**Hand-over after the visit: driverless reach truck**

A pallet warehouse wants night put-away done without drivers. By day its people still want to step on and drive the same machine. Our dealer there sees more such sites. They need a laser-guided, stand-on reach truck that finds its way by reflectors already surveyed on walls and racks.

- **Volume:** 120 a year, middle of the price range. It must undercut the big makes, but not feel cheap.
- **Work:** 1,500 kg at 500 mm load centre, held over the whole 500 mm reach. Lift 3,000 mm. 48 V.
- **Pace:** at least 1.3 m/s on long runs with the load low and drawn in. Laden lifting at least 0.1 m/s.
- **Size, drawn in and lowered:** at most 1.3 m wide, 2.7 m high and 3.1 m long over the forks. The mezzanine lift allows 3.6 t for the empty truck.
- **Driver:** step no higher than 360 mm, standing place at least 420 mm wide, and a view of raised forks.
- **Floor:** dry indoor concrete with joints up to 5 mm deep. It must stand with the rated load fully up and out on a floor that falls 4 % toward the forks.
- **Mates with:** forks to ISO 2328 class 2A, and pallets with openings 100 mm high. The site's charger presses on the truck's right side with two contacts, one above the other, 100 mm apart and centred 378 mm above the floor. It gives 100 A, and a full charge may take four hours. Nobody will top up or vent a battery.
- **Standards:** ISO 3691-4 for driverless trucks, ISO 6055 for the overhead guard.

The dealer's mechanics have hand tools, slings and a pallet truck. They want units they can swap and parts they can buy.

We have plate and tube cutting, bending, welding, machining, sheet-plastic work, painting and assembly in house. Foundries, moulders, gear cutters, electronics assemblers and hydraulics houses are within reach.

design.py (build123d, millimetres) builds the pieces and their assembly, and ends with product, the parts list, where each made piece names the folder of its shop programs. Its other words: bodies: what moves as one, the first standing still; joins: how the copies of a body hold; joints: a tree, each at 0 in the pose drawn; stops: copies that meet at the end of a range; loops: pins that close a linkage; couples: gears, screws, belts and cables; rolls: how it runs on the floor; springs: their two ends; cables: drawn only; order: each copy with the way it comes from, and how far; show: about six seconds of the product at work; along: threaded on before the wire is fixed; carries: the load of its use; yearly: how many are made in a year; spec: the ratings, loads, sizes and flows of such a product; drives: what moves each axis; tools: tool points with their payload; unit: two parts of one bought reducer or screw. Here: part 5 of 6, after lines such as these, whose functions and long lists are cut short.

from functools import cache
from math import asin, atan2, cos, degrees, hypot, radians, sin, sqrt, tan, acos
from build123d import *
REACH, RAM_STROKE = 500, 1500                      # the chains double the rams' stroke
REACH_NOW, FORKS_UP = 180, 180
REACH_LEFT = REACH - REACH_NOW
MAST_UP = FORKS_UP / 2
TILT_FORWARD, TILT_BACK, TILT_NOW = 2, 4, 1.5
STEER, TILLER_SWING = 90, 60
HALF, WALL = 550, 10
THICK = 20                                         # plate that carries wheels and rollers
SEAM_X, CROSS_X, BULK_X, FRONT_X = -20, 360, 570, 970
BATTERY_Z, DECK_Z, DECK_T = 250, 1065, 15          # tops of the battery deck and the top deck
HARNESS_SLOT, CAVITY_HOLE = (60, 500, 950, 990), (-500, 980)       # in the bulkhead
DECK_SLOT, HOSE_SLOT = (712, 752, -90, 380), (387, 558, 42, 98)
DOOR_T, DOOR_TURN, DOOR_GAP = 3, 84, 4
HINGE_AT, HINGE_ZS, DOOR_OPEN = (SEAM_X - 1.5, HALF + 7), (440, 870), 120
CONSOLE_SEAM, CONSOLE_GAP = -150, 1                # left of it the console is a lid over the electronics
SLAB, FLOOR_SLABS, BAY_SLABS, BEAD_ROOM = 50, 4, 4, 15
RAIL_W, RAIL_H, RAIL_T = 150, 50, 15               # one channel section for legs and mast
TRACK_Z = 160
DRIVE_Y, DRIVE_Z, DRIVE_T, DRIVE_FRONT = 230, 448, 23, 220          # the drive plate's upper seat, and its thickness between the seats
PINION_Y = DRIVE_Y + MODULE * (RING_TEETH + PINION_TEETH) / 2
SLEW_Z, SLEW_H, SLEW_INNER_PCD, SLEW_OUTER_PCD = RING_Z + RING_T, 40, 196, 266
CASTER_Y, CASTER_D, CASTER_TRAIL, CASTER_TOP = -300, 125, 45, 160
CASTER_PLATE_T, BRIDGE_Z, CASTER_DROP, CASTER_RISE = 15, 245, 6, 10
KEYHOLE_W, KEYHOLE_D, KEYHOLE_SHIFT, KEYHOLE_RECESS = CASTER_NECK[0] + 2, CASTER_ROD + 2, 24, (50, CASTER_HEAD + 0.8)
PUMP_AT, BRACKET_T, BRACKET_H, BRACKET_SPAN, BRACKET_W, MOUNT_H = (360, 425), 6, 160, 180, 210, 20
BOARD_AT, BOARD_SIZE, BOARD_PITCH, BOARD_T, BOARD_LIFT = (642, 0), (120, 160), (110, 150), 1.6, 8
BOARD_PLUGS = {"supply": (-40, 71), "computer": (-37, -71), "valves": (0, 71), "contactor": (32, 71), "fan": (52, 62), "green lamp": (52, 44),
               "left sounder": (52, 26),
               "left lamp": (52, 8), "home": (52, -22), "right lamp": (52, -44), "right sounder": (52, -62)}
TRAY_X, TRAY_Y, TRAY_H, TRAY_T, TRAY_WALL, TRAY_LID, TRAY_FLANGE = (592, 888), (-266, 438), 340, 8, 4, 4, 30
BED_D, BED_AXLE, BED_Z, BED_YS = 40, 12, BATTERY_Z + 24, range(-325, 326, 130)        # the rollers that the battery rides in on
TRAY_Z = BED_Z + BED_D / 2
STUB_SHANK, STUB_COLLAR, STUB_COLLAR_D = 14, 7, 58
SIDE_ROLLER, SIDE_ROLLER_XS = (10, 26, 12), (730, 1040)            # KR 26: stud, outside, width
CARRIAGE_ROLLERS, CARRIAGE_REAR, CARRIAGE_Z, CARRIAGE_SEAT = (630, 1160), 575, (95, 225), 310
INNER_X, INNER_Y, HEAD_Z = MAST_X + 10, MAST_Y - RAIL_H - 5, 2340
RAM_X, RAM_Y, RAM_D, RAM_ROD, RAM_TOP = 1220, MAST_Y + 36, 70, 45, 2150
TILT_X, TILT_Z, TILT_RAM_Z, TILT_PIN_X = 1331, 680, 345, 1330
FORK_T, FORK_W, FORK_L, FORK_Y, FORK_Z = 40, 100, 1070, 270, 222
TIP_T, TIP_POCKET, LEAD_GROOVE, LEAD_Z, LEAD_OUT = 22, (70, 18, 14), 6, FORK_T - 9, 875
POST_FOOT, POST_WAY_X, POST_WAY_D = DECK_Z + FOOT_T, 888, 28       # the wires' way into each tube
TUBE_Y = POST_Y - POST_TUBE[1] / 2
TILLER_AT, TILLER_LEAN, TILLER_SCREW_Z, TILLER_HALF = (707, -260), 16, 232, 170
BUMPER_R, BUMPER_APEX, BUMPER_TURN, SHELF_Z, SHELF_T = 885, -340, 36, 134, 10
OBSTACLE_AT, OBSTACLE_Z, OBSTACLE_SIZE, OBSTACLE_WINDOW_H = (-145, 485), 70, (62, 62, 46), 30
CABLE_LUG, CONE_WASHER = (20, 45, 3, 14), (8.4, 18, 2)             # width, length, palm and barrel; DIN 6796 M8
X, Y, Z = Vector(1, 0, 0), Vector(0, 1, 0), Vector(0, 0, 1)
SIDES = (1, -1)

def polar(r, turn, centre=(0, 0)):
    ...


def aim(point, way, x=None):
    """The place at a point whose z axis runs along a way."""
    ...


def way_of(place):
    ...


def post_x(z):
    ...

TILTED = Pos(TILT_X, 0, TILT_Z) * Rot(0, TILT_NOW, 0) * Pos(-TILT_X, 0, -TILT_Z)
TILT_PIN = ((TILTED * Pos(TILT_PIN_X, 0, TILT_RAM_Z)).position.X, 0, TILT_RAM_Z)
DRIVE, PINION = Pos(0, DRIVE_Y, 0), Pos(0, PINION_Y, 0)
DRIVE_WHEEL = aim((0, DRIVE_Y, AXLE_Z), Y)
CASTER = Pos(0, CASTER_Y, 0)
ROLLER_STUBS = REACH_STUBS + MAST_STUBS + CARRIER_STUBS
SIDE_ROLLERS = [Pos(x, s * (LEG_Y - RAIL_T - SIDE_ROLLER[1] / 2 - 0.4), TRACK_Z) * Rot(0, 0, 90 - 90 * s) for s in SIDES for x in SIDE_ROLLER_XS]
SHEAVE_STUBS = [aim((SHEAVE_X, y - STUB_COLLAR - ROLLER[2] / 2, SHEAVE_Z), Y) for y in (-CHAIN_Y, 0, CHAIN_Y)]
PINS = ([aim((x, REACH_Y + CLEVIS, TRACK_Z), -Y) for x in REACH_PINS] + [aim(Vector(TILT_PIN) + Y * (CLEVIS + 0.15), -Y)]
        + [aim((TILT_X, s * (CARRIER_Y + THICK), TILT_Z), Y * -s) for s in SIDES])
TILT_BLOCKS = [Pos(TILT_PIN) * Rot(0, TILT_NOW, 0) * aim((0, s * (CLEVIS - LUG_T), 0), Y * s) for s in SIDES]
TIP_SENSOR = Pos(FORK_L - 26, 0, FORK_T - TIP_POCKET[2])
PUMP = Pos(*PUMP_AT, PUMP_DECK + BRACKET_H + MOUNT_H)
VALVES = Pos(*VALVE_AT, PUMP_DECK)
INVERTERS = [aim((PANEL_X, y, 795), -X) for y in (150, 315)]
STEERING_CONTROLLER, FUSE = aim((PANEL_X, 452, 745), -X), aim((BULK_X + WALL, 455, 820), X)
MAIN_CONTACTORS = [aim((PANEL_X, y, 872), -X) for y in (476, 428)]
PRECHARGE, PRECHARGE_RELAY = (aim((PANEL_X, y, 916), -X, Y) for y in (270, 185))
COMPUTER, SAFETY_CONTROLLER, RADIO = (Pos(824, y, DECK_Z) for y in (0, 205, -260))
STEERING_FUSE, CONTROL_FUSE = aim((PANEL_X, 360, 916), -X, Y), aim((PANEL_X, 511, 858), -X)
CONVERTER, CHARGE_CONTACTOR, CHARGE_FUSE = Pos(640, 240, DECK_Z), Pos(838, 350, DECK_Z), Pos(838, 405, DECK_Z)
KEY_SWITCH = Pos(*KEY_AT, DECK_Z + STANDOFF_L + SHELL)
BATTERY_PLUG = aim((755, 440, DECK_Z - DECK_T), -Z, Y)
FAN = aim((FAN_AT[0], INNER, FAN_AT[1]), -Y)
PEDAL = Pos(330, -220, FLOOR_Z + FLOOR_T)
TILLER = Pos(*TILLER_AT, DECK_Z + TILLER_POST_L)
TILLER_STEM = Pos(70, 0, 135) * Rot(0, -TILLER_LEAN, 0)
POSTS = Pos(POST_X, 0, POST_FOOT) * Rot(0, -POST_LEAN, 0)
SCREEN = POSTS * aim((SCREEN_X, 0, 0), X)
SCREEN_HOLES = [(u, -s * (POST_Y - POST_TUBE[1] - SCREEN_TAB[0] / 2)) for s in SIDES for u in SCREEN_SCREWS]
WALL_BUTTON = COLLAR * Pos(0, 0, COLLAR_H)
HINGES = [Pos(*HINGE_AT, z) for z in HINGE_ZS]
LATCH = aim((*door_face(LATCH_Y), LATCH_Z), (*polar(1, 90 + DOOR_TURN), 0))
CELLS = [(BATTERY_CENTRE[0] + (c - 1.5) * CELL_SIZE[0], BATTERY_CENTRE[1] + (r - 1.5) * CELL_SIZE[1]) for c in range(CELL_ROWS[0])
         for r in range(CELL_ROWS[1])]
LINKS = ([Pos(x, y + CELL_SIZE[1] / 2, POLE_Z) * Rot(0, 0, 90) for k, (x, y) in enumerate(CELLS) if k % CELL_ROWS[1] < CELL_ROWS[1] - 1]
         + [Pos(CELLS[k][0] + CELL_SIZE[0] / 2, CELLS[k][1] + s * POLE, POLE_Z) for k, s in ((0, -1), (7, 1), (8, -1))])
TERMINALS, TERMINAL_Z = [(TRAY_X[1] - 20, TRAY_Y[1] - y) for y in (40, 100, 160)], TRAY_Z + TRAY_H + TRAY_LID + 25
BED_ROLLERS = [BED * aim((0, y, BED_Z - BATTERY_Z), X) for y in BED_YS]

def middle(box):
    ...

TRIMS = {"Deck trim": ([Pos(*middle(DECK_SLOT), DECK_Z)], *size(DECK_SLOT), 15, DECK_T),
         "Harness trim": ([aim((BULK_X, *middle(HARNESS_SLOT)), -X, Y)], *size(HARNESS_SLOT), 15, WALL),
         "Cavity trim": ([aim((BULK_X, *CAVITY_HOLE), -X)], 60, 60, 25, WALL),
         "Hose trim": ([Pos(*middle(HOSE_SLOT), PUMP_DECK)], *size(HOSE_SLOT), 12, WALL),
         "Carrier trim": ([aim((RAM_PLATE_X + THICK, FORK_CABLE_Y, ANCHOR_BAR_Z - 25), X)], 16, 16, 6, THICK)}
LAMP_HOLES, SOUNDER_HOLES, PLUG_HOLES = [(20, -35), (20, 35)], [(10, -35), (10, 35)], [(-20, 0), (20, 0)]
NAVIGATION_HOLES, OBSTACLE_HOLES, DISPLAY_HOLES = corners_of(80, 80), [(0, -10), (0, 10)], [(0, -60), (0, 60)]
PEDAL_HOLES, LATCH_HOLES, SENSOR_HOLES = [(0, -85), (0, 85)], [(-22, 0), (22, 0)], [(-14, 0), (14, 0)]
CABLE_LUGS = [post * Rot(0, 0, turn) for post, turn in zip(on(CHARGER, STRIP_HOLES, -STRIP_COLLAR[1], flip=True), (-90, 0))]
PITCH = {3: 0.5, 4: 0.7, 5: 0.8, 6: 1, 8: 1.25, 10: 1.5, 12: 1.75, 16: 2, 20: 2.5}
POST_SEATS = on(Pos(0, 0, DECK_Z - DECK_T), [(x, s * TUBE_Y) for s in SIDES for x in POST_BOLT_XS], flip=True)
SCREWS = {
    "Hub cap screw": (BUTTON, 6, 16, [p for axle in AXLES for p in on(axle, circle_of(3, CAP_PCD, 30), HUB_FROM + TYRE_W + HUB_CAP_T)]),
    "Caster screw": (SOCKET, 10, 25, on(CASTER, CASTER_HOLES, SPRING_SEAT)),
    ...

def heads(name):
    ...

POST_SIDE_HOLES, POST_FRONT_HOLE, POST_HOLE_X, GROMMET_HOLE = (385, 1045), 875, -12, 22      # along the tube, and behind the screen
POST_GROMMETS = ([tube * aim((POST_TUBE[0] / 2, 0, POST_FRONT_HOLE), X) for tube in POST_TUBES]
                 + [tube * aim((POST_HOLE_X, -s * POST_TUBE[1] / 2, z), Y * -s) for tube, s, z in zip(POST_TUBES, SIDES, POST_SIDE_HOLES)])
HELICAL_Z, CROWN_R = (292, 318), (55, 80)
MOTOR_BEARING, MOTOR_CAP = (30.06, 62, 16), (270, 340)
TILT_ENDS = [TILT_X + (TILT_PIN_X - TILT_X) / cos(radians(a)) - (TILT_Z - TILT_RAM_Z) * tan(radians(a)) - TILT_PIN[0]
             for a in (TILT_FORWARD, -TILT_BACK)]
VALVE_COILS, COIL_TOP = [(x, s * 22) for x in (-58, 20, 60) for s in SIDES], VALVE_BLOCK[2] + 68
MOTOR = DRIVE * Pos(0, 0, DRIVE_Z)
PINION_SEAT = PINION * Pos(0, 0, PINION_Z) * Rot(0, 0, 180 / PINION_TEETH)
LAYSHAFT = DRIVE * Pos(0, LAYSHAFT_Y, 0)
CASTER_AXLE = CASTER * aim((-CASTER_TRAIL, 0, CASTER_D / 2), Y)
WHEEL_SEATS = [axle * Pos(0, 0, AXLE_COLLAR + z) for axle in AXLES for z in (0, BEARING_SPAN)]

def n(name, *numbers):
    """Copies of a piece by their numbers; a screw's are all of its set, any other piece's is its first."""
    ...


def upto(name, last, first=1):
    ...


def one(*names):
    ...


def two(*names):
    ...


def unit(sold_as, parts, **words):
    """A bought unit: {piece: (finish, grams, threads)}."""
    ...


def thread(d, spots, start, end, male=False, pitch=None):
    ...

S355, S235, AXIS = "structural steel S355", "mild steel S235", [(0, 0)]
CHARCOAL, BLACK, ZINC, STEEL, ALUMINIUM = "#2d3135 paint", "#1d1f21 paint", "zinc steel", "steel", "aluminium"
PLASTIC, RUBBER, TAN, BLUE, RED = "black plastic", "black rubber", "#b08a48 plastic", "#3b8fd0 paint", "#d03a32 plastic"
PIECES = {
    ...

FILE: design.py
    **unit("gear pump 8 cm3, 20 MPa, flange SAE A", {"Gear pump": (ALUMINIUM, 3200)}),
    **unit("rubber mount 30 x 20, M8", {"Rubber mount": (RUBBER, 50, thread(8, AXIS, -20, 0, True), thread(8, AXIS, MOUNT_H, MOUNT_H - 10))}),
    **unit("proportional valve bank 24 V, 20 L/min, relief 16 MPa, with holding and shut-off valves, hand lowering, and lift and tilt pressure sensors",
           {"Valve bank": (ZINC, 12000)}),
    **unit("tank-top return filter 25 um with bypass, flange seal and outlet tube", {"Return filter": (ALUMINIUM, 700)}),
    **unit("filler breather cap M24 x 1.5 with dipstick", {"Filler cap": (RED, 50, thread(24, AXIS, -12, 0, True, 1.5))}),
    **unit("sealed lithium iron phosphate traction battery 51.2 V 300 Ah, with cell protection, thermistors and CAN",
           {"Battery tray": (CHARCOAL, 35000, thread(8, [tuple(p.position)[:2] for p in heads("Lock screw")], TRAY_Z + TRAY_T, TRAY_Z)),
            "Battery lid": (CHARCOAL, 12000), "Battery cell": ("#3b6fb0 plastic", 5500), "Battery link": ("copper", 60)}),
    **unit("conveyor roller 40 x 292, hexagon axle 11, 160 kg", {"Bed axle": (ZINC, 280), "Bed roller": (ZINC, 700)}),
    **unit("battery plug and socket 320 A", {"Battery plug": ("#2a4fa0 plastic", 500)}),
    **unit("AC motor inverter 48 V 350 A with CAN and safe torque off", {"Inverter": (PLASTIC, 2900)}),
    **unit("servo steering controller 48 V 50 A with CAN and safe torque off", {"Steering controller": (PLASTIC, 700)}),
    **unit("sealed contactor 48 V 400 A with mirror contact, coil 24 V", {"Contactor": (PLASTIC, 650)}),
    **unit("precharge resistor 10 ohm 50 W with thermal fuse", {"Precharge resistor": (ALUMINIUM, 40)}),
    **unit("relay 60 V DC 10 A with forcibly guided contacts, coil 24 V", {"Precharge relay": (PLASTIC, 60)}),
    **unit("tinned tubular cable lug 50 mm2, M8", {"Cable lug": ("copper", 25)}),
    **unit("conical spring washer DIN 6796 M8", {"Strip washer": (ZINC, 3)}),        # drawn pressed flat
    **unit("fuse 355 A in its holder", {"Fuse": (PLASTIC, 150)}), **unit("fuse 160 A in its holder", {"Charge fuse": (PLASTIC, 150)}),
    **unit("fuse 50 A in its holder", {"Steering fuse": (PLASTIC, 40)}), **unit("fuse 15 A in its holder", {"Control fuse": (PLASTIC, 40)}),
    **unit("fan 120 mm, 24 V 5 W", {"Fan": (PLASTIC, 180)}), **unit("wire finger guard 120 mm", {"Fan guard": (ZINC, 40)}),
    **unit("vehicle computer 24 V 30 W with CAN and Ethernet", {"Computer": (ALUMINIUM, 1800)}),
    **unit("two-channel safety controller 24 V 10 W, fused, with protected outputs, encoder and analogue inputs and CANopen Safety",
           {"Safety controller": ("#e0b818 plastic", 600)}),
    **unit("isolated converter 48 V to 24 V, 400 W, with remote switch input and output limit", {"Converter": (ALUMINIUM, 1000)}),
    **unit("WLAN client radio 24 V 5 W", {"Radio": (ALUMINIUM, 400)}),
    **unit("hexagon spacer M3 x 8, male and female",
           {"Board spacer": (ZINC, 2, thread(3, AXIS, -6, 0, True), thread(3, AXIS, BOARD_LIFT, BOARD_LIFT - 6))}),
    **unit("rubber grommet 22 x 5", {"Post grommet": (RUBBER, 2)}), **unit("rubber grommet 22 x 4", {"Roof grommet": (RUBBER, 2)}),
    **{name: unit(f"rubber edge trim for {wall} mm plate", {name: (RUBBER, round((length + width) * (wall + 9) / 200))})[name]
       for name, (_, length, width, _, wall) in TRIMS.items()},
    **unit("rubber cable bush 28 x 39", {"Post bush": (RUBBER, 8)}),
    **unit("split hose clamp with rubber insert", {"Hose clamp": (PLASTIC, 45)}),
    **unit("end stud M5 for an encoder wire", {"Wire end": (ZINC, 5, thread(5, AXIS, -8, 0, True))}),
    **unit("presence pedal switch 24 V", {"Pedal": (PLASTIC, 600)}),
    **unit("two-channel absolute draw-wire encoder 3 m, CANopen Safety, 24 V", {"Wire encoder": (ALUMINIUM, 600)}),
    **unit("inductive proximity switch M18, 24 V", {"Home switch": (ZINC, 70, thread(18, AXIS, -THICK - 11, 0, True, 1))}),
    **unit("optical distance sensor 24 V", {"Fork sensor": (PLASTIC, 15)}),
    **unit("inclinometer 24 V, CAN, 0.1 degree", {"Tilt sensor": (PLASTIC, 25)}),
    **unit("obstacle laser scanner 270 degrees with switched safety fields, 24 V 4 W",
           {"Obstacle scanner": (BLUE, 200, thread(5, OBSTACLE_HOLES, OBSTACLE_SIZE[2], OBSTACLE_SIZE[2] - 9)), "Obstacle window": (PLASTIC, 50)}),
    **unit("navigation laser scanner 360 degrees, 24 V 36 W",
           {"Navigation scanner": (BLUE, 2100, thread(6, NAVIGATION_HOLES, 0, 14)), "Navigation head": (PLASTIC, 300)}),

    **unit("amber LED warning lamp 24 V 5 W", {"Lamp base": (PLASTIC, 180, thread(5, LAMP_HOLES, 0, 13)), "Lamp lens": ("#f5a018 plastic", 60)}),
    **unit("voice sounder 24 V 10 W", {"Sounder": (PLASTIC, 200, thread(5, SOUNDER_HOLES, 0, 13))}),
    **unit("emergency stop mushroom button 22 mm", {"Stop button": (RED, 60, thread(22, AXIS, -26, 0, True, 1.5))}),
    **unit("contact block, two openers, 24 V 6 A, with collar nut", {"Stop contacts": (PLASTIC, 50, thread(22, AXIS, 0, -24, pitch=1.5))}),
    **unit("key switch 22 mm: automatic, off, manual", {"Key switch": (PLASTIC, 70, thread(22, AXIS, -26, 0, True, 1.5))}),
    **unit("contact block, three closers, 48 V 2 A, with collar nut", {"Key contacts": (PLASTIC, 50, thread(22, AXIS, 0, -24, pitch=1.5))}),
    **unit("touch display 7 inch, 24 V 8 W, with a wired reset key", {"Display": (PLASTIC, 900, thread(5, DISPLAY_HOLES, 0, 14))}),
    **unit("green LED signal lamp 24 V 2 W", {"Green lamp": ("#35e8a8 plastic", 90, thread(20, AXIS, -WALL, 0, True, 1.5))}),
    **unit("steer-by-wire tiller arm with angle sensor and centring spring, CAN, 24 V", {"Tiller base": (BLACK, 3000), "Tiller stem": (BLACK, 2400, [
        {"male": False, "d": 8, "pitch": PITCH[8], "from": list((TILLER_STEM * Pos(-19, 0, TILLER_SCREW_Z)).position),
         "to": list((TILLER_STEM * Pos(19, 0, TILLER_SCREW_Z)).position)}])}),
    **unit("rubber bellows for a 38 mm stem", {"Tiller boot": (RUBBER, 150)}),
    **unit("tiller head with throttle, lift keys and belly button, CAN, 24 V",
           {"Tiller head": (PLASTIC, 1300), "Tiller switches": ("#c8502a plastic", 120)}),
    **unit("curved safety sensing edge on an aluminium rail, 24 V", {
        "Bumper rail": (ALUMINIUM, 950, thread(5, [polar(BUMPER_R - 9, BUMPER_TURN + 15 * k) for k in range(-2, 3)], SHELF_Z, SHELF_Z + 7.5)),
        "Bumper edge": (RUBBER, 800)}),
    **unit("weld-on hinge 80 mm with stop", {"Hinge pin": (CHARCOAL, 90), "Hinge leaf": (CHARCOAL, 40)}),
    **unit("quarter-turn cam latch with friction spring",
           {"Latch body": (ZINC, 110, thread(5, LATCH_HOLES, -DOOR_T, -DOOR_T - 12)), "Latch cam": (ZINC, 60)}),
    **unit("forged sensor fork ISO 2328 class 2A, 40 x 100 x 1070", {"Fork": (BLACK, 46000, thread(
        4, [(TIP_SENSOR.position.X + u, 0) for u, _ in SENSOR_HOLES], FORK_T - TIP_POCKET[2], FORK_T - TIP_T))}),
    **unit("spring locking pin with lever for a class 2 fork", {"Fork catch": (ZINC, 120)}),
    **unit("wooden pallet", {"Pallet": ("pine", 19000)}, prop=True, material="pine"),
    **unit("stacking tote", {"Tote": ("#0f52c8 plastic", 2400)}, prop=True, material="PP"),
    **{name: {"bought": f"{standard} M{d}x{length}"} for name, (standard, d, length, _) in SCREWS.items()},
    "Post washer": {"bought": "ISO7089 M20"}, **unit("large washer ISO 7093 M6", {"Screen washer": (ZINC, 3)}),
    "Mount nut": {"bought": "ISO7040 M8"}, "Anchor nut": {"bought": "ISO4032 M16"},
    "Strip nut": {"bought": "ISO4032 M8"}, "Follower nut": {"bought": "ISO4035 M10x1"},
}

ROLLER_BODIES = [(f"{name} roller {k + 1}", body) for name, body in (("reach", "carriage"), ("mast", "inner mast"), ("carrier", "carrier"))
                 for k in range(4)]
PAD_SET, SHEAVES = ("Pad shim", "Thrust pad", "Pad screw"), ("Sheave-1", "Hose sheave-1", "Sheave-2")
# A cylinder's pin floats 0.3 and is free to turn; it counts with the body whose lugs hold it, the tilt cylinder's with its rod
BODIES = {
    "chassis": one("Base plate"),
    **{f"{side} wheel": n("Load hub", k) + n("Tyre", k) + n("Hub cap", k) + n("Wheel bearing outer", 2 * k - 1, 2 * k)
       + upto("Hub cap screw", 3 * k, 3 * k - 2)
       for k, side in ((1, "left"), (2, "right"))},
    "caster carrier": one("Caster plate", "Caster top", "Caster screw", "Caster rod", "Guide screw") + upto("Guide rod", 4)
    + upto("End washer", 10, 7),
    "caster fork": one("Caster fork"), "caster wheel": one("Caster wheel"),
    "drive unit": one("Gearbox housing", "Input bearing", "Shaft seal", "Ring gear", "Slewing inner", "Ring screw")
    + two("Layshaft bearing", "Output bearing"),
    "drive wheel": one("Gearbox output", "Drive hub", "Wheel bolt") + n("Tyre", 3),
    "layshaft": one("Gearbox layshaft"), "traction rotor": one("Traction rotor", "Gearbox input"),
    "steering pinion": one("Steering shaft", "Pinion", "Pinion screw") + n("End washer", 6),
    "carriage": two("Carriage side", "Carriage tie", "Outer rail", "Mast tie", "Ram shelf", "Strap pad", "Ram strap", "Lift barrel", "Chain anchor",
                    "Encoder screw", "Clamp screw", "Lift elbow", "Elbow nut")
    + one("Support plate", "Hose guide", "Mast yoke", "Anchor shelf", "Reach rod", "Wire encoder", "Mast bolt", "Strap bolt", "Ram foot screw",
          "Hose clamp", "Lug screw") + n("Wire end", 2)
    + [copy for name in ("Roller stub", "Roller inner", "Roller lug", "Lug shim", "Follower stud", "Follower nut") for copy in upto(name, 4)]
    + two("Rod lug") + n("Anchor nut", 1, 2, 5, 6) + n("Pivot pin", 2) + n("End washer", 2) + n("Pin screw", 2),
    "inner mast": one("Left inner rail", "Right inner rail", "Inner tie", "Head plate", "Ram head bolt", "Sheave bolt", "Wire end")
    + two("Head cheek", "Lift rod")
    + upto("Sheave lug", 3) + upto("Sheave bearing inner", 3) + upto("Sheave washer", 3) + upto("Roller stub", 8, 5) + upto("Sheave stub", 3)
    + upto("Roller inner", 8, 5) + [copy for name in PAD_SET for copy in upto(name, 4)],
    "carrier": two("Carrier plate", "Tilt pin", "Tilt shim")
    + one("Ram plate", "Anchor bar", "Carrier tie", "Clamp shelf", "Tilt barrel", "Tilt screw", "Carrier trim", "Set screw")
    + upto("Roller stub", 12, 9) + upto("Roller inner", 12, 9) + [copy for name in PAD_SET for copy in upto(name, 8, 5)]
    + n("Hose clamp", 2) + n("Clamp screw", 3, 4)
    + n("Chain anchor", 3, 4) + n("Anchor nut", 3, 4, 7, 8) + n("End washer", 4, 5) + n("Pin screw", 4, 5),
    "tilt ram": one("Tilt rod") + n("Pivot pin", 3) + n("End washer", 3) + n("Pin screw", 3),
    **{f"tilt block {k}": n("Tilt block", k) for k in (1, 2)},
    "fork frame": two("Fork bar", "Bar tie", "Fork rib", "Tilt lug", "Bush", "Backrest post", "Fork", "Fork catch")
    + one("Backrest grid", "Backrest bolt", "Sensor tab", "Tilt sensor", "Sensor screw", "Pallet")
    + upto("Fork sensor", 3) + upto("Tote", 4),
    **{name: n("Roller outer", k + 1) for k, (name, _) in enumerate(ROLLER_BODIES)},
    **{f"side roller {k}": n("Follower ring", k) for k in (1, 2, 3, 4)},
    **{f"sheave {k}": [sheave] + n("Sheave bearing outer", k) for k, sheave in enumerate(SHEAVES, 1)},
    **{f"bed roller {k}": n("Bed roller", k) for k in range(1, len(BED_YS) + 1)},
    "tiller": one("Tiller stem", "Tiller boot", "Tiller head", "Tiller switches", "Head screw"),
    "door": one("Door", "Latch body", "Latch screw") + two("Hinge leaf"), "latch": one("Latch cam"),
}


def to(copy, others, how="weld"):
    return [[copy, other, how] for other in others]


def each(copies, others, how="weld"):
    return [[a, b, how] for a, b in zip(copies, others)]


WALLS = one("Left side", "Right side")
# each stack of slabs: what it stands on, its piece, their number, and the wall that they are welded to
STACKS = [("Base plate-1", "Floor weight", FLOOR_SLABS, "Partition-1"), ("Base plate-1", "Deck weight", FLOOR_SLABS, "Partition-1"),
          ("Base plate-1", "Well weight", FLOOR_SLABS, "Drive web-1"), ("Drive deck-1", "Bay weight", BAY_SLABS, "Partition-1"),
          (f"Bay weight-{BAY_SLABS}", "Corner weight", BAY_SLABS, "Left side-1")]
# MAG fillet welds, but for the ram shelves' bevels
JOINS = [
    *to("Base plate-1", one("Cross plate", "Drive web", "Partition", "Skirt") + WALLS),
    *to("Cylinder plate-1", one("Base plate", "Partition") + n("Floor weight", 3) + two("Cylinder lug")),
    *to("Cross plate-1", one("Partition", "Pump deck") + WALLS + two("Leg plate", "Leg channel")),
    *to("Partition-1", one("Drive web", "Drive deck", "Pump deck", "Bulkhead", "Partition weight") + two("Hood tab")),
    *to("Left side-1", one("Drive deck", "Left corner", "Leg top", "Fender", "Side ledge") + n("Hood tab", 3) + two("Hinge pin")),
    *to("Right side-1", one("Wall cap", "Outer weight") + n("Leg top", 2) + n("Fender", 2) + n("Side ledge", 2)
        + upto("Standoff", 3)),
    *[join for seat, name, count, wall in STACKS for join in each([seat] + upto(name, count), upto(name, count)) + to(wall, upto(name, count))],
    ["Outer weight-1", "Inner weight-1", "weld"],
    *to("Caster bridge-1", n("Floor weight", 3, 4)), *to("Hose tray-1", one("Cross plate") + two("Leg channel")),
    *to("Front wall-1", two("Leg plate")), *each(two("Post plate"), two("Button plate")),
    *[join for wall in WALLS for join in to(wall, one("Bulkhead", "Battery deck", "Front wall", "Top deck"))],
    *to("Skirt-1", one("Left corner", "Right corner") + two("Bumper lug")), *to("Right corner-1", one("Corner cap", "Outer weight")),
    *to("Button collar-1", one("Wall cap") + n("Button plate", 3)),
    *to("Drive deck-1", one("Drive web") + upto("Drive pad", 3)), *to("Drive plate-1", one("Pinion guard") + two("Steering stop")),
    *to("Caster bridge-1", upto("Guide sleeve", 4)),
    *to("Bulkhead-1", one("Battery deck", "Top deck", "Pump deck") + n("Hood tab", 4)),
    *to("Battery deck-1", one("Front wall") + two("Battery guide", "Leg plate")),
    *to("Top deck-1", one("Front wall") + upto("Standoff", 12, 8) + upto("Tiller post", 4)),
    *each(upto("Hood tab", 4), upto("Standoff", 7, 4)), *to("Door-1", two("Hinge leaf")),
    *[join for name in ("Leg channel", "Leg top", "Fender", "Stub axle") for join in each(two("Leg plate"), two(name))],
    *to("Caster plate-1", upto("Guide rod", 4)),
    *to("Tank shell-1", one("Tank floor", "Tank lid", "Suction pipe")),
    *[join for name in ("Post plate", "Post foot") for join in each(two("Post tube"), two(name))], *each(two("Post plate"), two("Post foot")),
    *to("Display bar-1", two("Post tube")), *to("Roof plate-1", two("Post plate", "Post tube", "Roof beam") + upto("Roof bar", 4)),
    *each(two("Post plate"), two("Roof beam")), *[join for beam in two("Roof beam") for join in to(beam, upto("Roof bar", 4))],
    *each(n("Post tube", 1, 1, 1, 2, 2, 2), upto("Screen tab", 6)),
    *[join for k in (1, 2) for join in to(f"Carriage side-{k}",
        two("Carriage tie") + one("Support plate") + n("Roller stub", 2 * k - 1, 2 * k))],
    ["Carriage tie-1", "Support plate-1", "weld"], *to("Mast tie-1", two("Rod lug")), ["Support plate-1", "Hose guide-1", "weld"],
    *[join for k in (1, 2) for join in to(f"Outer rail-{k}", two("Mast tie") + one("Mast yoke") + n("Ram shelf", k) + n("Strap pad", k))],
    ["Mast yoke-1", "Anchor shelf-1", "weld"],
    *to("Left inner rail-1", one("Inner tie", "Head plate") + n("Roller stub", 5, 6)),
    *to("Right inner rail-1", one("Inner tie", "Head plate") + n("Roller stub", 7, 8)),
    *to("Head plate-1", two("Head cheek") + upto("Sheave lug", 3)), *each(upto("Sheave lug", 3), upto("Sheave stub", 3)),
    *[join for k in (1, 2) for join in to(f"Carrier plate-{k}",
        one("Ram plate", "Anchor bar", "Carrier tie") + n("Roller stub", 7 + 2 * k, 8 + 2 * k))], ["Ram plate-1", "Anchor bar-1", "weld"],
    ["Carrier tie-1", "Clamp shelf-1", "weld"],
    *to("Fork bar-1", two("Fork rib", "Bar tie")), *to("Fork bar-2", two("Fork rib", "Bar tie", "Tilt lug") + one("Sensor tab")),
    *to("Backrest grid-1", two("Backrest post")),
    *each(upto("Tyre", 3), two("Load hub") + one("Drive hub"), "press"),
    *each(upto("Wheel bearing outer", 4), n("Load hub", 1, 1, 2, 2), "press"),
    *each(upto("Roller stub", 12) + upto("Sheave stub", 3), upto("Roller inner", 12) + upto("Sheave bearing inner", 3), "press"),
    *each(SHEAVES, upto("Sheave bearing outer", 3), "press"), *each(two("Fork rib"), two("Bush"), "press"),
    *each(upto("Guide sleeve", 4) * 2, upto("Bush", 10, 3), "press"),
    # the boot is stretched over its stem, and the bushes are squeezed into their holes
    ["Tiller stem-1", "Tiller boot-1", "press"], *to("Top deck-1", two("Post bush"), "press"),
    ["Floor plate-1", "Floor mat-1", "glue"], *to("Armrest-1", one("Wall cap", "Corner cap"), "glue"),
    *each(two("Fork catch"), two("Fork"), "rests"),
    *[[tote, "Pallet-1", "rests"] for tote in upto("Tote", 4)],
]


def hinge(name, parent, place, moves=None, way=None, **words):
    return {"name": name, "type": "hinge", "on": parent, "moves": moves or name, "at": list(place.position), "axis": list(way or way_of(place)),
            **words}


def slide(name, parent, moves, point, way, travel, **words):
    return {"name": name, "type": "slide", "on": parent, "moves": moves, "at": list(point), "axis": list(way), "range": list(travel), **words}


LIFT = (-MAST_UP, RAM_STROKE - MAST_UP)
JOINTS = [
    hinge("steer", "chassis", DRIVE * Pos(0, 0, SLEW_Z + SLEW_H / 2), "drive unit", range=[-STEER, STEER]),
    hinge("steering pinion", "chassis", PINION_SEAT),
    hinge("drive", "drive unit", DRIVE_WHEEL, "drive wheel"),
    hinge("layshaft", "drive unit", LAYSHAFT * Pos(0, 0, HELICAL_Z[0])), hinge("traction rotor", "chassis", MOTOR),
    hinge("left wheel", "chassis", WHEEL_SEATS[0], way=Y), hinge("right wheel", "chassis", WHEEL_SEATS[2], way=Y),
    slide("caster spring", "chassis", "caster carrier", (0, CASTER_Y, BRIDGE_Z), Z, (-CASTER_DROP, CASTER_RISE)),
    hinge("caster swivel", "caster carrier", CASTER * Pos(0, 0, CASTER_TOP - 20), "caster fork"), hinge("caster wheel", "caster fork", CASTER_AXLE),
    slide("reach", "chassis", "carriage", (CARRIAGE_ROLLERS[1], 0, TRACK_Z), X, (-REACH_NOW, REACH_LEFT)),
    slide("lift", "carriage", "inner mast", (RAM_X, 0, RAM_TOP), Z, LIFT),
    slide("chain", "inner mast", "carrier", (INNER_X + RAIL_W / 2, 0, TILT_Z), Z, LIFT),
    hinge("tilt", "carrier", aim((TILT_X, 0, TILT_Z), Y), "fork frame", range=[-TILT_BACK - TILT_NOW, TILT_FORWARD - TILT_NOW]),
    slide("tilt ram", "carrier", "tilt ram", TILT_PIN, X, TILT_ENDS),
    *[slide(f"tilt block {k + 1}", "fork frame", f"tilt block {k + 1}", block.position, way_of(TILTED), (-0.8, 0.3))
      for k, block in enumerate(TILT_BLOCKS)],
    *[hinge(name, body, stub * Pos(0, 0, STUB_COLLAR), way=Y) for (name, body), stub in zip(ROLLER_BODIES, ROLLER_STUBS)],
    *[hinge(f"side roller {k + 1}", "carriage", place * Pos(0, 0, SIDE_ROLLER[2] / 2)) for k, place in enumerate(SIDE_ROLLERS)],
    *[hinge(f"sheave {k + 1}", "inner mast", stub * Pos(0, 0, STUB_COLLAR)) for k, stub in enumerate(SHEAVE_STUBS)],
    *[hinge(f"bed roller {k + 1}", "chassis", place) for k, place in enumerate(BED_ROLLERS)],
    # a centring spring inside the bought arm brings the tiller back when the hand lets go
    hinge("tiller", "chassis", TILLER * Pos(0, 0, 70), range=[-TILLER_SWING, TILLER_SWING], holds_by="hand"),
    hinge("door", "chassis", HINGES[0], way=-Z, range=[0, DOOR_OPEN], after={"latch": 90}, holds_by="hand"),
    # the bought latch has its own stops, a quarter turn apart
    hinge("latch", "door", LATCH, holds_by=["Latch body-1", "Latch cam-1"]),
]


# ---------------------------------------------------------------- order of assembly
def put(copies, *moves, **words):
    """One step; the moves lead from the copies' place outward."""
    copies = n(copies) if isinstance(copies, str) and copies[0] != "@" else [copies] if isinstance(copies, str) else copies
    way = {"path": [list(move) for move in moves]} if len(moves) > 1 else {"from": list(moves[0].normalized()),
        "travel": moves[0].length} if moves else {}
    return [{"put": copies, **way, **words}]


def outward(name, travel, *numbers):
    """A left and a right copy, each from its own side."""
    return [step for k, s in zip(numbers or (1, 2), SIDES) for step in put(n(name, k), Y * s * travel)]


def screw(name, first=1, last=None, then=()):
    """Each screw down its own axis."""
    steps = {}
    for k, place in enumerate(heads(name)[first - 1:last]):
        steps.setdefault(tuple(round(v, 4) for v in way_of(place)), []).extend(n(name, first + k))
    return [step for way, copies in steps.items() for step in put(copies, Vector(way) * (SCREWS[name][2] + 5), *then)]


def group(name, *steps):
    return [{"group": name, "steps": sum(steps, [])}]


def rollers(first):
    return [step for k, s in ((first, 1), (first + 2, -1)) for step in put(n("Roller inner", k, k + 1) + n("Roller outer", k, k + 1), Y * s * 40)]


def padded(first):
    """The thrust pads of one frame, the left two and the right two, on shims that are picked to leave their play."""
    return [step for k, s in ((first, 1), (first + 2, -1)) for name in PAD_SET[:2] for step in put(n(name, k, k + 1), Y * s * 20)] + screw(
        "Pad screw", first, first + 3)


def side_roller(k):
    out = Y * SIDES[k > 2] * 30
    return (group(f"side roller {k}", put(n("Roller lug", k)), put(n("Follower stud", k) + n("Follower ring", k), Z * 30),
                  put(n("Follower nut", k), Z * -20))
            + put(n("Lug shim", k), out) + put(f"@side roller {k}", out) + screw("Lug screw", 2 * k - 1, 2 * k))


def stacked(name, count):
    return [step for copy in upto(name, count) for step in put([copy], UP)]


def pinned(k):
    way = way_of(PINS[k - 1])
    pin = put(n("Pivot pin", k), way * -50) if k < 4 else put(n("Tilt shim", k - 3), Z * 60) + put(n("Tilt pin", k - 3), way * -50)
    return pin + put(n("End washer", k), way * 10) + screw("Pin screw", k, k)


def anchored(*numbers):
    return (group(f"anchor {numbers[0]}", put(n("Chain anchor", numbers[0])), put(n("Anchor nut", numbers[0]), Z * -70))
            + put(f"@anchor {numbers[0]}", Z * 60)
            + put(n("Anchor nut", numbers[0] + 4), Z * -30) + (anchored(*numbers[1:]) if numbers[1:] else []))


def trimmed(*names):
    return [step for name in names for step in put(upto(name, len(TRIMS[name][0])), way_of(TRIMS[name][0][0]) * (TRIMS[name][-1] + 5))]


def load_wheel(k):
    out = Y * SIDES[k - 1] * 150
    bearing = lambda j: n("Wheel bearing inner", j) + n("Wheel bearing outer", j)
    return (group(f"wheel {k}", put(n("Load hub", k)), put(n("Tyre", k), out), put(bearing(2 * k - 1), -out), put(n("Bearing spacer", k), out),
                  put(bearing(2 * k), out))
            + put(f"@wheel {k}", out) + put(n("Axle nut", k), out) + put(n("Hub cap", k), out))


UP, DOWN = Z * 1400, Z * -500
ORDER = sum([
    # Each weldment is painted before the bought parts go on. The chassis is welded from the base plate up.
    put("Base plate"), group("cylinder seat", put("Cylinder plate"), put(two("Cylinder lug"), X * 80)), put("@cylinder seat", UP),
    put("Cross plate", X * 50), put("Drive web", UP), put("Partition", UP),
    stacked("Floor weight", FLOOR_SLABS), stacked("Deck weight", FLOOR_SLABS), stacked("Well weight", FLOOR_SLABS),
    group("bridge", put("Caster bridge"), put(upto("Guide sleeve", 4), Z * -30)), put("@bridge", UP), put("Pump deck", UP),
    group("drive deck", put("Drive deck"), put(upto("Drive pad", 3), Z * -20)), put("@drive deck", UP),
    stacked("Bay weight", BAY_SLABS), stacked("Corner weight", BAY_SLABS), put("Partition weight", UP),
    *[group(f"leg {k}", put(n("Leg plate", k)), put(n("Stub axle", k), Y * s * 50), put(n("Leg channel", k), Y * s * -80),
            put(n("Fender", k), Y * s * 150), put(n("Leg top", k), Y * s * 150))
      + put(f"@leg {k}", X * 300) for k, s in zip((1, 2), SIDES)],
    put("Hose tray", Z * -50), put("Bulkhead", UP), group("battery bed", put("Battery deck"), put(two("Battery guide"), UP)), put("@battery bed", UP),
    put("Front wall", UP), put("Top deck", UP),
    put(upto("Standoff", 12, 8) + upto("Tiller post", 4), UP),
    group("right wall", put("Right side"), put("Outer weight", Y * 100), put("Inner weight", Y * 100), put(upto("Standoff", 3), Y * 100),
          put("Wall cap", UP), put("Button collar", UP), put(n("Button plate", 3), UP), put(n("Side ledge", 2), UP)),
    put("@right wall", Y * -200),
    put("Left side", Y * 200), put(n("Side ledge", 1), UP), put("Left corner", Y * 400), put("Right corner", Y * -400), put("Skirt", X * -100),
    put("Corner cap", UP),
    put(upto("Hood tab", 4), UP), put(upto("Standoff", 7, 4), UP), put(two("Bumper lug"), X * -100),
    put(two("Hinge pin"), Y * 50),
    # edge trims, wheels, caster and drive unit, with the painted chassis on stands
    trimmed("Deck trim", "Harness trim", "Cavity trim", "Hose trim"),
    load_wheel(1), load_wheel(2), screw("Hub cap screw"),
    group("caster", put("Caster plate"), put(upto("Guide rod", 4), UP), put(one("Caster top", "Caster fork", "Caster wheel"), DOWN),
          screw("Caster screw"), put(upto("Caster spring", 4), UP)),
    put(upto("Bush", 6, 3), Z * -30), put(upto("Bush", 10, 7), Z * 30), put("@caster", DOWN), put(upto("End washer", 10, 7), UP),
    screw("Guide screw"), put(one("Caster barrel", "Caster rod"), X * -KEYHOLE_SHIFT, UP), screw("Flange screw"),
    group("drive plate", put("Drive plate"), put(two("Steering stop") + one("Pinion guard"), Z * -100)), put("@drive plate", Z * -10, X * -600),
    screw("Drive bolt"),
    group("drive unit", put(one("Gearbox housing", "Gearbox input", "Gearbox layshaft", "Gearbox output", "Input bearing", "Shaft seal")
                            + two("Layshaft bearing", "Output bearing")),
          group("drive wheel", put("Drive hub"), put(n("Tyre", 3), Y * -150)), put("@drive wheel", Y * -150), screw("Wheel bolt"),
          put("Ring gear", Z * 50), put(one("Slewing inner", "Slewing outer"), Z * 50), screw("Ring screw")),
    put("@drive unit", DOWN), screw("Slewing screw"),
    put(one("Traction frame", "Traction stator", "Traction rotor", "Traction cap", "Traction brake", "Traction encoder") + two("Motor bearing"), UP),
    screw("Motor screw"),
    group("steering gear", put(one("Steering motor", "Steering shaft")), put("Pinion", Z * -50), put(n("End washer", 6), Z * -20),
          screw("Pinion screw")),
    put("@steering gear", UP), screw("Steering screw"),
    # hydraulic bay
    put("Valve bank", UP), screw("Valve screw"),
    group("tank", put("Tank shell"), put("Suction pipe", Y * -40, Z * 400), put("Tank floor", Z * -50), put("Tank lid", Z * 50),
          put("Return filter", Z * 350), screw("Filter screw"), put("Filler cap", Z * 150)), put("@tank", UP), screw("Tank screw"),
    group("pump stand", put("Pump bracket"), put(upto("Rubber mount", 4), Z * 30), put(upto("Mount nut", 4), Z * -30)), put("@pump stand", UP),
    screw("Bracket screw"),
    group("panel", put("Heat plate"), put(two("Inverter") + n("Contactor", 1, 3)
                                          + one("Steering controller", "Precharge resistor", "Precharge relay", "Steering fuse", "Control fuse"),
                                          X * -50),
          screw("Inverter screw"), screw("Power screw")),
    put("@panel", X * -60, UP), screw("Panel screw", then=[X * -70, UP]), put("Fan", Y * -60, UP), put("Fan guard", Y * -40, UP), screw("Fan screw"),
    group("pump set", put("Pump motor"), put("Gear pump", Z * -50), screw("Pump screw")), put("@pump set", UP), screw("Mount screw"),
    # carrier, masts and carriage are built aside and rolled into the legs
    group("carrier", put("Ram plate"), put("Anchor bar", Z * 50), outward("Carrier plate", 50), put("Carrier tie", Z * 200),
          put("Clamp shelf", X * -50),
          put(n("Roller stub", 9, 10), Y * 30), put(n("Roller stub", 11, 12), Y * -30), rollers(9), padded(5), anchored(3, 4),
          trimmed("Carrier trim"), put(n("Hose clamp", 2), Z * 50), screw("Clamp screw", 3, 4),
          put(one("Tilt barrel", "Tilt rod"), X * 150), screw("Tilt screw"),
          group("fork frame", put(n("Fork bar", 2)), put(two("Fork rib", "Tilt lug"), X * -80), put(two("Bar tie"), X * 80),
                put(n("Fork bar", 1), X * 80),
                put("Sensor tab", X * -80), outward("Bush", 30), put(n("Fork sensor", 3), X * 80), put("Tilt sensor", X * -30),
                screw("Sensor screw", 5, 8)),
          put("@fork frame", X * 150), outward("Tilt block", 30), pinned(3), pinned(4), pinned(5), screw("Set screw")),
    group("inner mast", put("Head plate"), put(upto("Sheave lug", 3), Z * -150), put(upto("Sheave stub", 3), Y * 20, Z * -200),
          put(one("Left inner rail", "Right inner rail"), Z * -50),
          put("Inner tie", X * -50), outward("Head cheek", 30), put(n("Roller stub", 5, 6), Y * 30), put(n("Roller stub", 7, 8), Y * -30), rollers(5),
          padded(1),
          *[group(f"sheave {k}", put([SHEAVES[k - 1]]), put(n("Sheave bearing inner", k) + n("Sheave bearing outer", k), Y * 50))
            + put(f"@sheave {k}", Y * 36, X * -150)
            + put(n("Sheave washer", k), Y * 10, X * -150) + screw("Sheave bolt", k, k) for k in (3, 2, 1)],
          put("Wire end", Z * -20), put("@carrier", Z * -800)),
    group("mast", put(two("Mast tie")), put(two("Rod lug"), X * 80), put(two("Outer rail"), X * 50), put("Mast yoke", X * -150), put("Anchor shelf", Z * 400),
          outward("Ram shelf", 100), put(two("Strap pad"), X * -50),
          anchored(1, 2), put("Hose clamp", Z * 50), screw("Clamp screw", 1, 2), put(two("Lift barrel", "Lift rod"), Z * 2200),
          screw("Ram foot screw"), outward("Ram strap", 60), screw("Strap bolt"),
          put("Wire encoder", Z * 400), screw("Encoder screw", 1, 2), put("@inner mast", Z * 2300), screw("Ram head bolt")),
    group("reach unit", put(two("Carriage tie")), put("Support plate", X * -80), put("Hose guide", Z * -100), outward("Carriage side", 50),
          put(n("Roller stub", 1, 2), Y * 30), put(n("Roller stub", 3, 4), Y * -30), put(n("Wire end", 2), X * -20), rollers(1),
          *[side_roller(k) for k in (1, 2, 3, 4)], put("@mast", X * 400),
          screw("Mast bolt", 1, 2, then=[X * -900]), screw("Mast bolt", 3, 4, then=[DOWN]), screw("Mast bolt", 5, 8),
          put(two("Lift elbow", "Elbow nut"), X * -20),
          *[group(f"fork {k}", put(n("Fork", k)), put(n("Fork sensor", k), Z * 20), screw("Sensor screw", 2 * k - 1, 2 * k))
            + put(f"@fork {k}", Y * s * 200) for k, s in zip((1, 2), SIDES)], put(two("Fork catch"), way_of(TILTED) * 50)),
    put(one("Reach barrel", "Reach rod"), X * 1300), pinned(1), put(n("Wire encoder", 2), X * 1300), screw("Encoder screw", 3, 4),
    put("Home switch", X * -70, UP), put("@reach unit", X * 1300), pinned(2), put(two("Reach stop"), X * 60), screw("Stop screw"),
    # guard, electronics and controls
    group("guard", put("Roof plate"), put(two("Roof beam"), Z * 50), put(upto("Roof bar", 4), Z * 50),
          *[group(f"post {k}", put(n("Post tube", k)), put(n("Post plate", k), Y * s * 30), put(n("Button plate", k), Y * s * 30),
                  put(n("Post foot", k), Z * -30), put(upto("Screen tab", 3 * k, 3 * k - 2), Y * s * -30))
            + put(f"@post {k}", Z * -50) for k, s in zip((1, 2), SIDES)],
          put("Display bar", X * -100), *[put(n("Post grommet", k + 1), way_of(place) * 20) for k, place in enumerate(POST_GROMMETS)],
          put("Roof grommet", Z * 20), put("Mast screen", way_of(SCREEN) * 20, X * 200),
          put(upto("Screen washer", len(SCREEN_HOLES)), way_of(SCREEN) * 20), screw("Screen screw"),
          *[put(n("Lamp base", k) + n("Lamp lens", k), Y * s * 30) for k, s in zip((1, 2), SIDES)], outward("Sounder", 30), screw("Lamp screw"),
          outward("Stop button", 40), outward("Stop contacts", -40), put("Display", Z * 30), screw("Display screw"), put("Green lamp", Z * 30),
          put("Roof cover", Z * 60), screw("Roof screw"), put(upto("Scanner spacer", 3), Z * 60),
          group("navigation", put("Scanner plate"), put(one("Navigation scanner", "Navigation head"), Z * 30), screw("Navigation screw")),
          put("@navigation", Z * 60), screw("Levelling bolt")),
    put(one("Computer", "Safety controller", "Converter", "Radio", "Charge fuse") + n("Contactor", 2) + upto("Board spacer", 4), UP),
    screw("Deck screw"), put("IO board", UP), screw("Board screw"),
    put("Battery plug", Z * -60, Y * 200), screw("Plug screw"),
    group("console", put("Console"), put("Key switch", Z * 40), put("Key contacts", Z * -40)), put("@console", UP),
    screw("Console screw", 1, 2),
    put(one("Tiller base", "Tiller stem"), UP), screw("Tiller screw", then=[UP]), put("Tiller boot", way_of(TILLER_STEM) * 400),
    put(one("Tiller head", "Tiller switches"), way_of(TILLER_STEM) * 100), screw("Head screw"),
    put("@guard", UP), put(upto("Post washer", len(POST_SEATS)), Z * -85, X * -60, Y * 1200),
    screw("Post bolt", then=[Z * -40, X * -60, Y * 1200]), put(two("Post bush"), Z * -60, X * -30, Y * 1200),
    put("Console lid", Z * 90, X * -500), screw("Console screw", 3, 5),
    group("bumper", put("Bumper shelf"), put(one("Bumper rail", "Bumper edge"), Z * 50), screw("Rail screw"),
          screw("Levelling screw"), put(two("Obstacle scanner", "Obstacle window"), Z * -100), screw("Scanner screw")),
    put("@bumper", X * -300), screw("Bumper screw", then=[Z * 20, X * -300]),
    group("charging block", put("Charging base"), put(upto("Charging post", 4), Y * 40), put(two("Charging strip"), Y * -30), screw("Strip screw"),
          put(n("Strip washer", 3, 4), Y * 40), put(n("Strip nut", 3, 4), Y * 40)),
    put("@charging block", Y * -60), screw("Charger screw", then=[Y * 300, Z * 1000, X * -900]),
    *[put(two(name), Y * 40) for name in ("Cable lug", "Strip washer", "Strip nut")],
    put("Armrest", Z * 100), put(n("Stop button", 3), way_of(WALL_BUTTON) * 50),
    put(n("Stop contacts", 3), way_of(WALL_BUTTON) * -50, Y * 200, X * -600),
    # battery, backrest and the last covers
    put("Fuse", X * 30, Y * 200), screw("Fuse screw"), put(n("Battery retainer", 1), Z * 100, Y * 1200), screw("Retainer bolt", 1, 2, then=[Z * 80, Y * 1200]),
    *[put(n("Bed axle", k) + n("Bed roller", k), Z * 100, Y * 1200) for k in range(1, len(BED_YS) + 1)],
    put(one("Battery tray", "Battery lid") + upto("Battery cell", len(CELLS)) + upto("Battery link", len(LINKS)), Y * 1100),
    put(n("Battery retainer", 2), Y * 100), screw("Retainer bolt", 3, 4), screw("Lock screw"),
    put("Battery cover", Y * 30), screw("Cover screw"),
    group("backrest", put("Backrest grid"), outward("Backrest post", 30)), put("@backrest", X * 200), screw("Backrest bolt"),
    put("Floor plate", Z * 1100, X * -900), screw("Floor screw"),
    put("Wall liner", Y * 150, Z * 10, X * -1000), screw("Liner screw", then=[Y * 150, X * -1000]),
    put("Valve cover", Y * -30), screw("Hatch screw"), put("Pedal", Z * 100), screw("Pedal screw"), put("Floor mat", Z * 1100, X * -900),
    group("door", put("Door"), put(two("Hinge leaf"), Y * 50)), put("@door", Z * 35, X * -300),
    put(one("Latch body", "Latch cam"), way_of(LATCH) * -15, Y * 50, UP, turn={"at": list(LATCH.position), "axis": list(way_of(LATCH)), "angle": 90}),
    screw("Latch screw"),
    put("Hood", Z * 100), screw("Hood screw"),
    put("Pallet", Z * 200), put(upto("Tote", 4), Z * 300),
], [])

# 48 V: battery, 300 Ah -> plug -> 355 A fuse -> two main contactors in series -> both inverters; 50 mm2. Both poles are isolated from
#   the chassis. The first contactor closes, then a relay bridges the second through 10 ohm; it opens again when the second has followed.
#   Traction inverter, 350 A: three phases to the traction motor, and a lead to its encoder.
#   Pump inverter, 350 A: three phases to the pump motor, and a lead to its speed sensor.
#   Steering controller, 6 mm2 from the main contactors through a 50 A fuse: one hybrid cable to the steering motor and its encoder.
#   Charging, 100 A: strips -> charge contactor -> 160 A fuse -> plug.
# 24 V, 16 A: converter, fed from behind the main fuse through one of 15 A and turned on by the key switch -> IO board and safety controller.
#   Safety controller, in: three stop buttons, pedal, bumper edge, both obstacle scanners; speed and direction from the traction encoder's
#   second channel, the steering angle from the steering encoder's; height and reach from both wire encoders; the fork and tilt sensors; lift
#   and tilt pressure; automatic or manual from the key; the reset key; the mirror contacts of both main contactors and the precharge relay.
#   Out: their three coils, the torque-off inputs of both inverters and the steering controller, the brake (2 A), the valve bank's shut-off
#   valve and the scanners' fields. So a stop cuts all drives, halts a lowering load and lets the spring brake close, even if one contact
#   has welded. It stops the truck past 0.3 m/s when that runs forks first by itself, is reached out or has its forks over 500.
#   IO board, 10 A fuse, and one to each load: valve bank, lamps, sounders, green lamp, fan, charge contactor's coil, home switch, and
#   2.5 A each to the computer (1.25 A), the navigation scanner (1.5 A), and radio, display and tiller (0.8 A).
#   Computer: a hybrid supply and data cable each to radio, display, tiller and navigation scanner, and CAN to the battery, the safety
#   controller, which passes its readings on, and through the inverters to the steering controller.
# Oil, 16 L/min at 11.3 MPa under full load: tank -> pump -> valve bank -> both rams with the caster's cylinder, reach and tilt cylinder
#   -> return filter -> tank.
# Most lugs, plugs and hose ends, and all hose clips and cable ties, are not drawn: each run ends on its terminal or port
_, END = None, "end"                               # in a route: as at the corner before; as at the end
PLUS, MINUS, PHASE, SIGNAL, HOSE = "#b02a22 plastic", RUBBER, "#d9731a plastic", "#55595c plastic", RUBBER
POWER_D, LEAD_D, WIRE_D, BEND = 12, 6, 5, 3.05


def point(place, x=0, y=0, z=0):
    return tuple((place * Pos(x, y, z)).position)


def cable(d, finish, *route, radius=0):
    """Straight runs through corners (x, y, z) or (x, y, z, radius), with round bends; a body's name says what carries the corners after it."""
    body, corners = "chassis", []
    for step in route:
        if isinstance(step, str):
            body = step
            continue
        place = [tuple(corners[-1][1])[k] if v is _ else route[-1][k] if v is END else v for k, v in enumerate(step[:3])]
        corners.append((body, Vector(place), step[3] if len(step) > 3 else radius or BEND * d))
    ways = [(b[1] - a[1]).normalized() for a, b in zip(corners, corners[1:])]
    through = []
    for (body, corner, r), into, out in zip(corners, ways[:1] + ways, ways + ways[-1:]):
        lead = r * tan(radians(into.get_angle(out)) / 2)
        for spot, way in ((corner - into * lead, into), (corner + out * lead, out)):
            if not through or (spot - Vector(through[-1][1])).length > 0.5:
                through.append([body, [round(v, 2) for v in spot], [round(v, 4) for v in way]])
    return {"d": d, "finish": finish, "through": through}


def posts(place, xs, z, y=0):
    return [point(place, x, y, z) for x in xs]


def beside(post, dy=0, dz=0):
    """A lug that leaves a post sideways."""
    return post[0] + 5, post[1] + dy, post[2] + dz


TRACTION_INVERTER, PUMP_INVERTER = INVERTERS

FEEDS = [[point(unit, 70, y, 79) for y in (45, -45)] for unit in INVERTERS]
PHASES = [[point(unit, -70, y, 79) for y in (-45, 0, 45)] for unit in INVERTERS]
FUSE_IN, FUSE_OUT = posts(FUSE, (-25, 25), 78)
(FIRST_OUT, MAIN_IN), (SECOND_IN, MAIN_OUT) = (posts(contactor, (-18, 18), 78) for contactor in MAIN_CONTACTORS)
STEERING_POSTS, CONTROL_POSTS, PRECHARGE_POSTS = (posts(unit, (-15, 15), 32) for unit in (STEERING_FUSE, CONTROL_FUSE, PRECHARGE))
RELAY_POSTS = posts(PRECHARGE_RELAY, (-15, 15), 42)
PLUG_BATTERY, PLUG_TRUCK = ([point(BATTERY_PLUG, x, y, 17) for x in (15, -15)] for y in (75, -75))
POLES = [(x, y, TERMINAL_Z) for x, y in TERMINALS]
CHARGE_LEADS = [point(lug, CABLE_LUG[1], 0, CABLE_LUG[3] / 2 + 0.5) for lug in CABLE_LUGS]
SLOT_X, SLOT_Z, AHEAD, BEHIND = middle(DECK_SLOT)[0], middle(HARNESS_SLOT)[1], BULK_X + 50, BULK_X - 30


def computer(y):
    return point(COMPUTER, -66, y, 28)


def safety(y, z=28):
    return point(SAFETY_CONTROLLER, -63, y, z)


def board(plug):
    return BOARD_AT[0] + BOARD_PLUGS[plug][0], BOARD_AT[1] + BOARD_PLUGS[plug][1], DECK_Z + BOARD_LIFT + BOARD_T


def signal(unit, y, z=15):
    return point(unit, z, y, 76)


def down(socket, z):
    """From a socket that faces the deck's slot, down through it."""
    return socket, (SLOT_X, _, _), (_, _, z)


def over(plug, y, z, high=50):
    """From a plug on the board, over to the deck's slot and down."""
    return board(plug), (_, _, DECK_Z + high), (SLOT_X - 12, y, _), (_, _, z)


def to_bay(y, z=SLOT_Z):
    return (AHEAD, y, z), (BEHIND, _, _)


def to_cavity(dy, dz):
    return (AHEAD + 30, CAVITY_HOLE[0] + dy, CAVITY_HOLE[1] + dz), (BEHIND, _, _)


def from_key(z):
    """From the key's contacts, between the tiller's posts and on over the slot."""
    return point(KEY_SWITCH, 14, 18, z), (_, -380, _), (SLOT_X - 12, -350, _), (_, CONSOLE_SEAM, _)


def up_post(side, dx, dy, z):
    """Up the way into a post, and along its tube to a height."""
    return (POST_WAY_X + dx, side * TUBE_Y + dy, _), (_, _, POST_FOOT + 40), (post_x(z) + dx, _, z)


def out_of_post(side, dy, way, dx, dz):
    """Up a post, to a grommet in its inner side."""
    return *up_post(side, -6, dy, way[2])[:2], (way[0] + dx, _, way[2] + dz)


FRONT_HOLE_Z, (DISPLAY_WAY, ROOF_WAY) = point(POSTS, 0, 0, POST_FRONT_HOLE)[2], (point(place) for place in POST_GROMMETS[2:])
POWER = [
    *[cable(POWER_D, finish, pole, (_, _, 780), (_, END, 930), (_, _, END), plug) for finish, pole, plug in zip((PLUS, MINUS), POLES, PLUG_BATTERY)],
    cable(POWER_D, PLUS, PLUG_TRUCK[0], (640, _, _), (_, _, 950), (740, _, 930), (_, _, END), FUSE_IN),
    cable(POWER_D, PLUS, FUSE_OUT, (700, _, _), (_, END, SLOT_Z), (440, _, _), (_, _, END), MAIN_IN),
    cable(POWER_D, MINUS, PLUG_TRUCK[1], (640, _, _), (AHEAD, END, SLOT_Z), (END, _, _), beside(FEEDS[1][1], dz=9)),
    cable(POWER_D, PLUS, beside(FIRST_OUT, -7), beside(SECOND_IN, 7)), cable(POWER_D, PLUS, beside(MAIN_OUT, -7), beside(FEEDS[1][0], 9)),
    cable(POWER_D, PLUS, FEEDS[1][0], (440, _, _), (_, 278, 905), (_, END, END), FEEDS[0][0]),
    cable(POWER_D, MINUS, FEEDS[1][1], (415, _, _), (_, END, _), FEEDS[0][1]),
    *[cable(POWER_D, PHASE, post, (420, _, _), (190, END, END), point(MOTOR, 124, y, MOTOR_CAP[0] + 30)) for post, y in zip(PHASES[0], (-30, 0, 30))],
    *[cable(POWER_D, PHASE, post, (443, _, _), *turn, point(PUMP, x, -108, 270))
      for post, x, turn in zip(PHASES[1], (30, 0, -30), ([(END, _, END)], [(_, 245, END), (END, _, _)], [(_, 222, 800), (END, _, END)]))],
    cable(LEAD_D, PLUS, MAIN_OUT, (460, _, _), (_, END, END), STEERING_POSTS[1]),
    cable(LEAD_D, PLUS, STEERING_POSTS[0], (462, _, _), (_, END, END), point(STEERING_CONTROLLER, 26, 0, 60)),
    cable(LEAD_D, MINUS, beside(FEEDS[1][1], dz=-9), (_, _, 836), (474, 385, _), (_, END, END), point(STEERING_CONTROLLER, 14, 0, 60)),
    cable(10, PHASE, point(STEERING_CONTROLLER, -12, 0, 60), (467, _, _), (_, 505, 830), (110, END, _), (_, _, END),
          point(PINION, 52, 0, DRIVE_Z + 266)),
    cable(POWER_D, PLUS, CHARGE_LEADS[0], (_, _, 700), (_, -488, 850), (_, _, CAVITY_HOLE[1] + 12), (700, _, _), (SLOT_X, 300, _), (_, _, 1112),
          (END, _, END), point(CHARGE_CONTACTOR, 18, -7, 72)),
    cable(POWER_D, PLUS, point(CHARGE_CONTACTOR, -18, 7, 72), point(CHARGE_FUSE, 25, -7, 72)),
    cable(POWER_D, PLUS, point(CHARGE_FUSE, -25, -7, 72), (SLOT_X, 350, _), (_, _, 955), (640, END, _), (_, _, END), PLUG_TRUCK[0]),
    cable(POWER_D, MINUS, CHARGE_LEADS[1], (507, _, _), (_, _, 600), (_, -488, 750), (_, _, CAVITY_HOLE[1] - 12), (640, _, _), (_, 380, 945),
          (_, END, END), PLUG_TRUCK[1]),
    cable(LEAD_D, PLUS, *down(point(CONVERTER, 63, 25, 24), 1000), *to_bay(485, SLOT_Z - 8), (495, END, _), (_, _, END), CONTROL_POSTS[1]),
    cable(WIRE_D, PLUS, beside(MAIN_IN, 7), (_, END, _), (_, _, END), CONTROL_POSTS[0]),
    *[cable(WIRE_D, PLUS, post, (x, _, _), (_, END, END), end)
      for post, x, end in ((SECOND_IN, 452, RELAY_POSTS[0]), (RELAY_POSTS[1], 495, PRECHARGE_POSTS[0]), (MAIN_OUT, 466, PRECHARGE_POSTS[1]))],
    cable(WIRE_D, SIGNAL, *from_key(-22), (_, 170, END), (_, END, _), point(CONVERTER, 63, -32.5, 24)),
    cable(LEAD_D, MINUS, *down(point(CONVERTER, 63, 10, 24), 1000), *to_bay(FEEDS[0][1][1]), (END, _, _), beside(FEEDS[0][1], dz=9)),
    cable(8, SIGNAL, point(CONVERTER, 63, -10, 24), (SLOT_X, _, _), (_, 120, 1120), (END, END, _), board("supply")),
    cable(LEAD_D, SIGNAL, point(CONVERTER, 63, -20, 24), safety(15, 24)),
]
CONTROL = [
    cable(LEAD_D, SIGNAL, board("computer"), (_, _, 1120), (SLOT_X - 20, END, _), (SLOT_X, _, END), computer(30)),
    cable(LEAD_D, SIGNAL, computer(-70), (SLOT_X - 8, _, _), (_, END, END), point(RADIO, -53, 0, 20)),
    cable(LEAD_D, SIGNAL, computer(70), (SLOT_X + 5, _, _), (_, END, _), safety(-46)),
    cable(LEAD_D, SIGNAL, computer(-62), (END, _, _), (_, END, _), point(TILLER)),
    cable(LEAD_D, SIGNAL, *down(computer(14), 1010), *to_bay(128), (455, _, _), (_, _, END), signal(TRACTION_INVERTER, -22)),
    cable(LEAD_D, SIGNAL, signal(TRACTION_INVERTER, 22), (462, _, _), (_, END, _), signal(PUMP_INVERTER, -22)),
    cable(LEAD_D, SIGNAL, signal(PUMP_INVERTER, 22), (462, _, _), (_, END, END), point(STEERING_CONTROLLER, -28, 0, 60)),
    cable(LEAD_D, SIGNAL, *down(safety(-8, 32), 985), *to_bay(DRIVE_Y), (130, _, _), (_, _, END), point(MOTOR, 85, 0, MOTOR_CAP[1] + 30)),
    *[cable(WIRE_D, SIGNAL, *down(safety(y, 23), 975), *to_bay(signal(unit, -11)[1], SLOT_Z - 10), (450, _, _), (_, _, END), signal(unit, -11))
      for y, unit in zip((-8, 8), INVERTERS)],
    cable(WIRE_D, SIGNAL, *down(safety(48, 40), 1025), *to_bay(452, SLOT_Z - 10), (472, _, _), (_, END, END), point(STEERING_CONTROLLER, 2, 0, 60)),
    cable(WIRE_D, SIGNAL, *down(safety(-20, 40), 1025), *to_bay(PRECHARGE_RELAY.position.Y), (490, _, _), (_, _, END), point(PRECHARGE_RELAY, 0, 0, 42)),
    cable(LEAD_D, SIGNAL, *down(safety(38, 52), 1025), *to_bay(290, SLOT_Z + 10), (150, _, _), (END, _, END), point(MOTOR, 0, 30, MOTOR_CAP[1] + 67)),
    cable(LEAD_D, SIGNAL, *down(safety(48, 52), 1015), *to_bay(PINION_Y, SLOT_Z + 10), (END, _, _), point(PINION, 0, 0, DRIVE_Z + 315)),
    cable(WIRE_D, SIGNAL, *from_key(-30), (_, END, END), safety(-48, 50)),
    cable(LEAD_D, SIGNAL, POLES[2], (_, _, 850), (SLOT_X + 6, END, 980), (_, _, END), computer(50)),
    cable(LEAD_D, SIGNAL, signal(TRACTION_INVERTER, 8), (300, _, _), (130, END, END), point(MOTOR, 30, 0, MOTOR_CAP[1] + 67)),
    cable(WIRE_D, SIGNAL, signal(PUMP_INVERTER, 0), (440, _, _), (END, END, 845), point(PUMP, 0, 0, 305)),
    *[cable(LEAD_D, SIGNAL, *down(safety(36, z), 1010), *to_bay(contactor.position.Y - 12), (END, _, _), point(contactor, 33, -12, 45))
      for z, contactor in zip((24, 32), MAIN_CONTACTORS)],
    cable(WIRE_D, SIGNAL, board("contactor"), (_, _, 1128), (SLOT_X, 140, _), (_, END, END), point(CHARGE_CONTACTOR, -33, -8, 40)),
    cable(9, SIGNAL, *over("valves", 60, 1000, 60), (AHEAD, 74, SLOT_Z), (521, _, _), (_, 52, 880), (_, _, 645), (END, END, _),
          point(VALVES, *VALVE_COILS[5], COIL_TOP)),
    cable(LEAD_D, SIGNAL, *down(safety(22), 1000), *to_bay(94), (END, _, _), (_, 56, 900), (_, _, 635), (_, END, _),
          point(VALVES, *VALVE_COILS[3], COIL_TOP)),
    cable(WIRE_D, SIGNAL, *over("fan", 92, 1020), *to_bay(445), (300, _, _), (END, END, 950), point(FAN, 50, 60, 13)),
    # down the cavity of the right wall
    cable(WIRE_D, SIGNAL, *down(safety(-38), 1030), *to_cavity(0, 24), (400, _, _), (_, _, 1170), point(WALL_BUTTON, 0, -60, -42),
          point(WALL_BUTTON, 0, -18, -33)),
    cable(WIRE_D, SIGNAL, *down(safety(-30), 1020), *to_cavity(-8, 16), (END, _, _), (_, _, 275), (_, END, _), point(PEDAL, 70)),
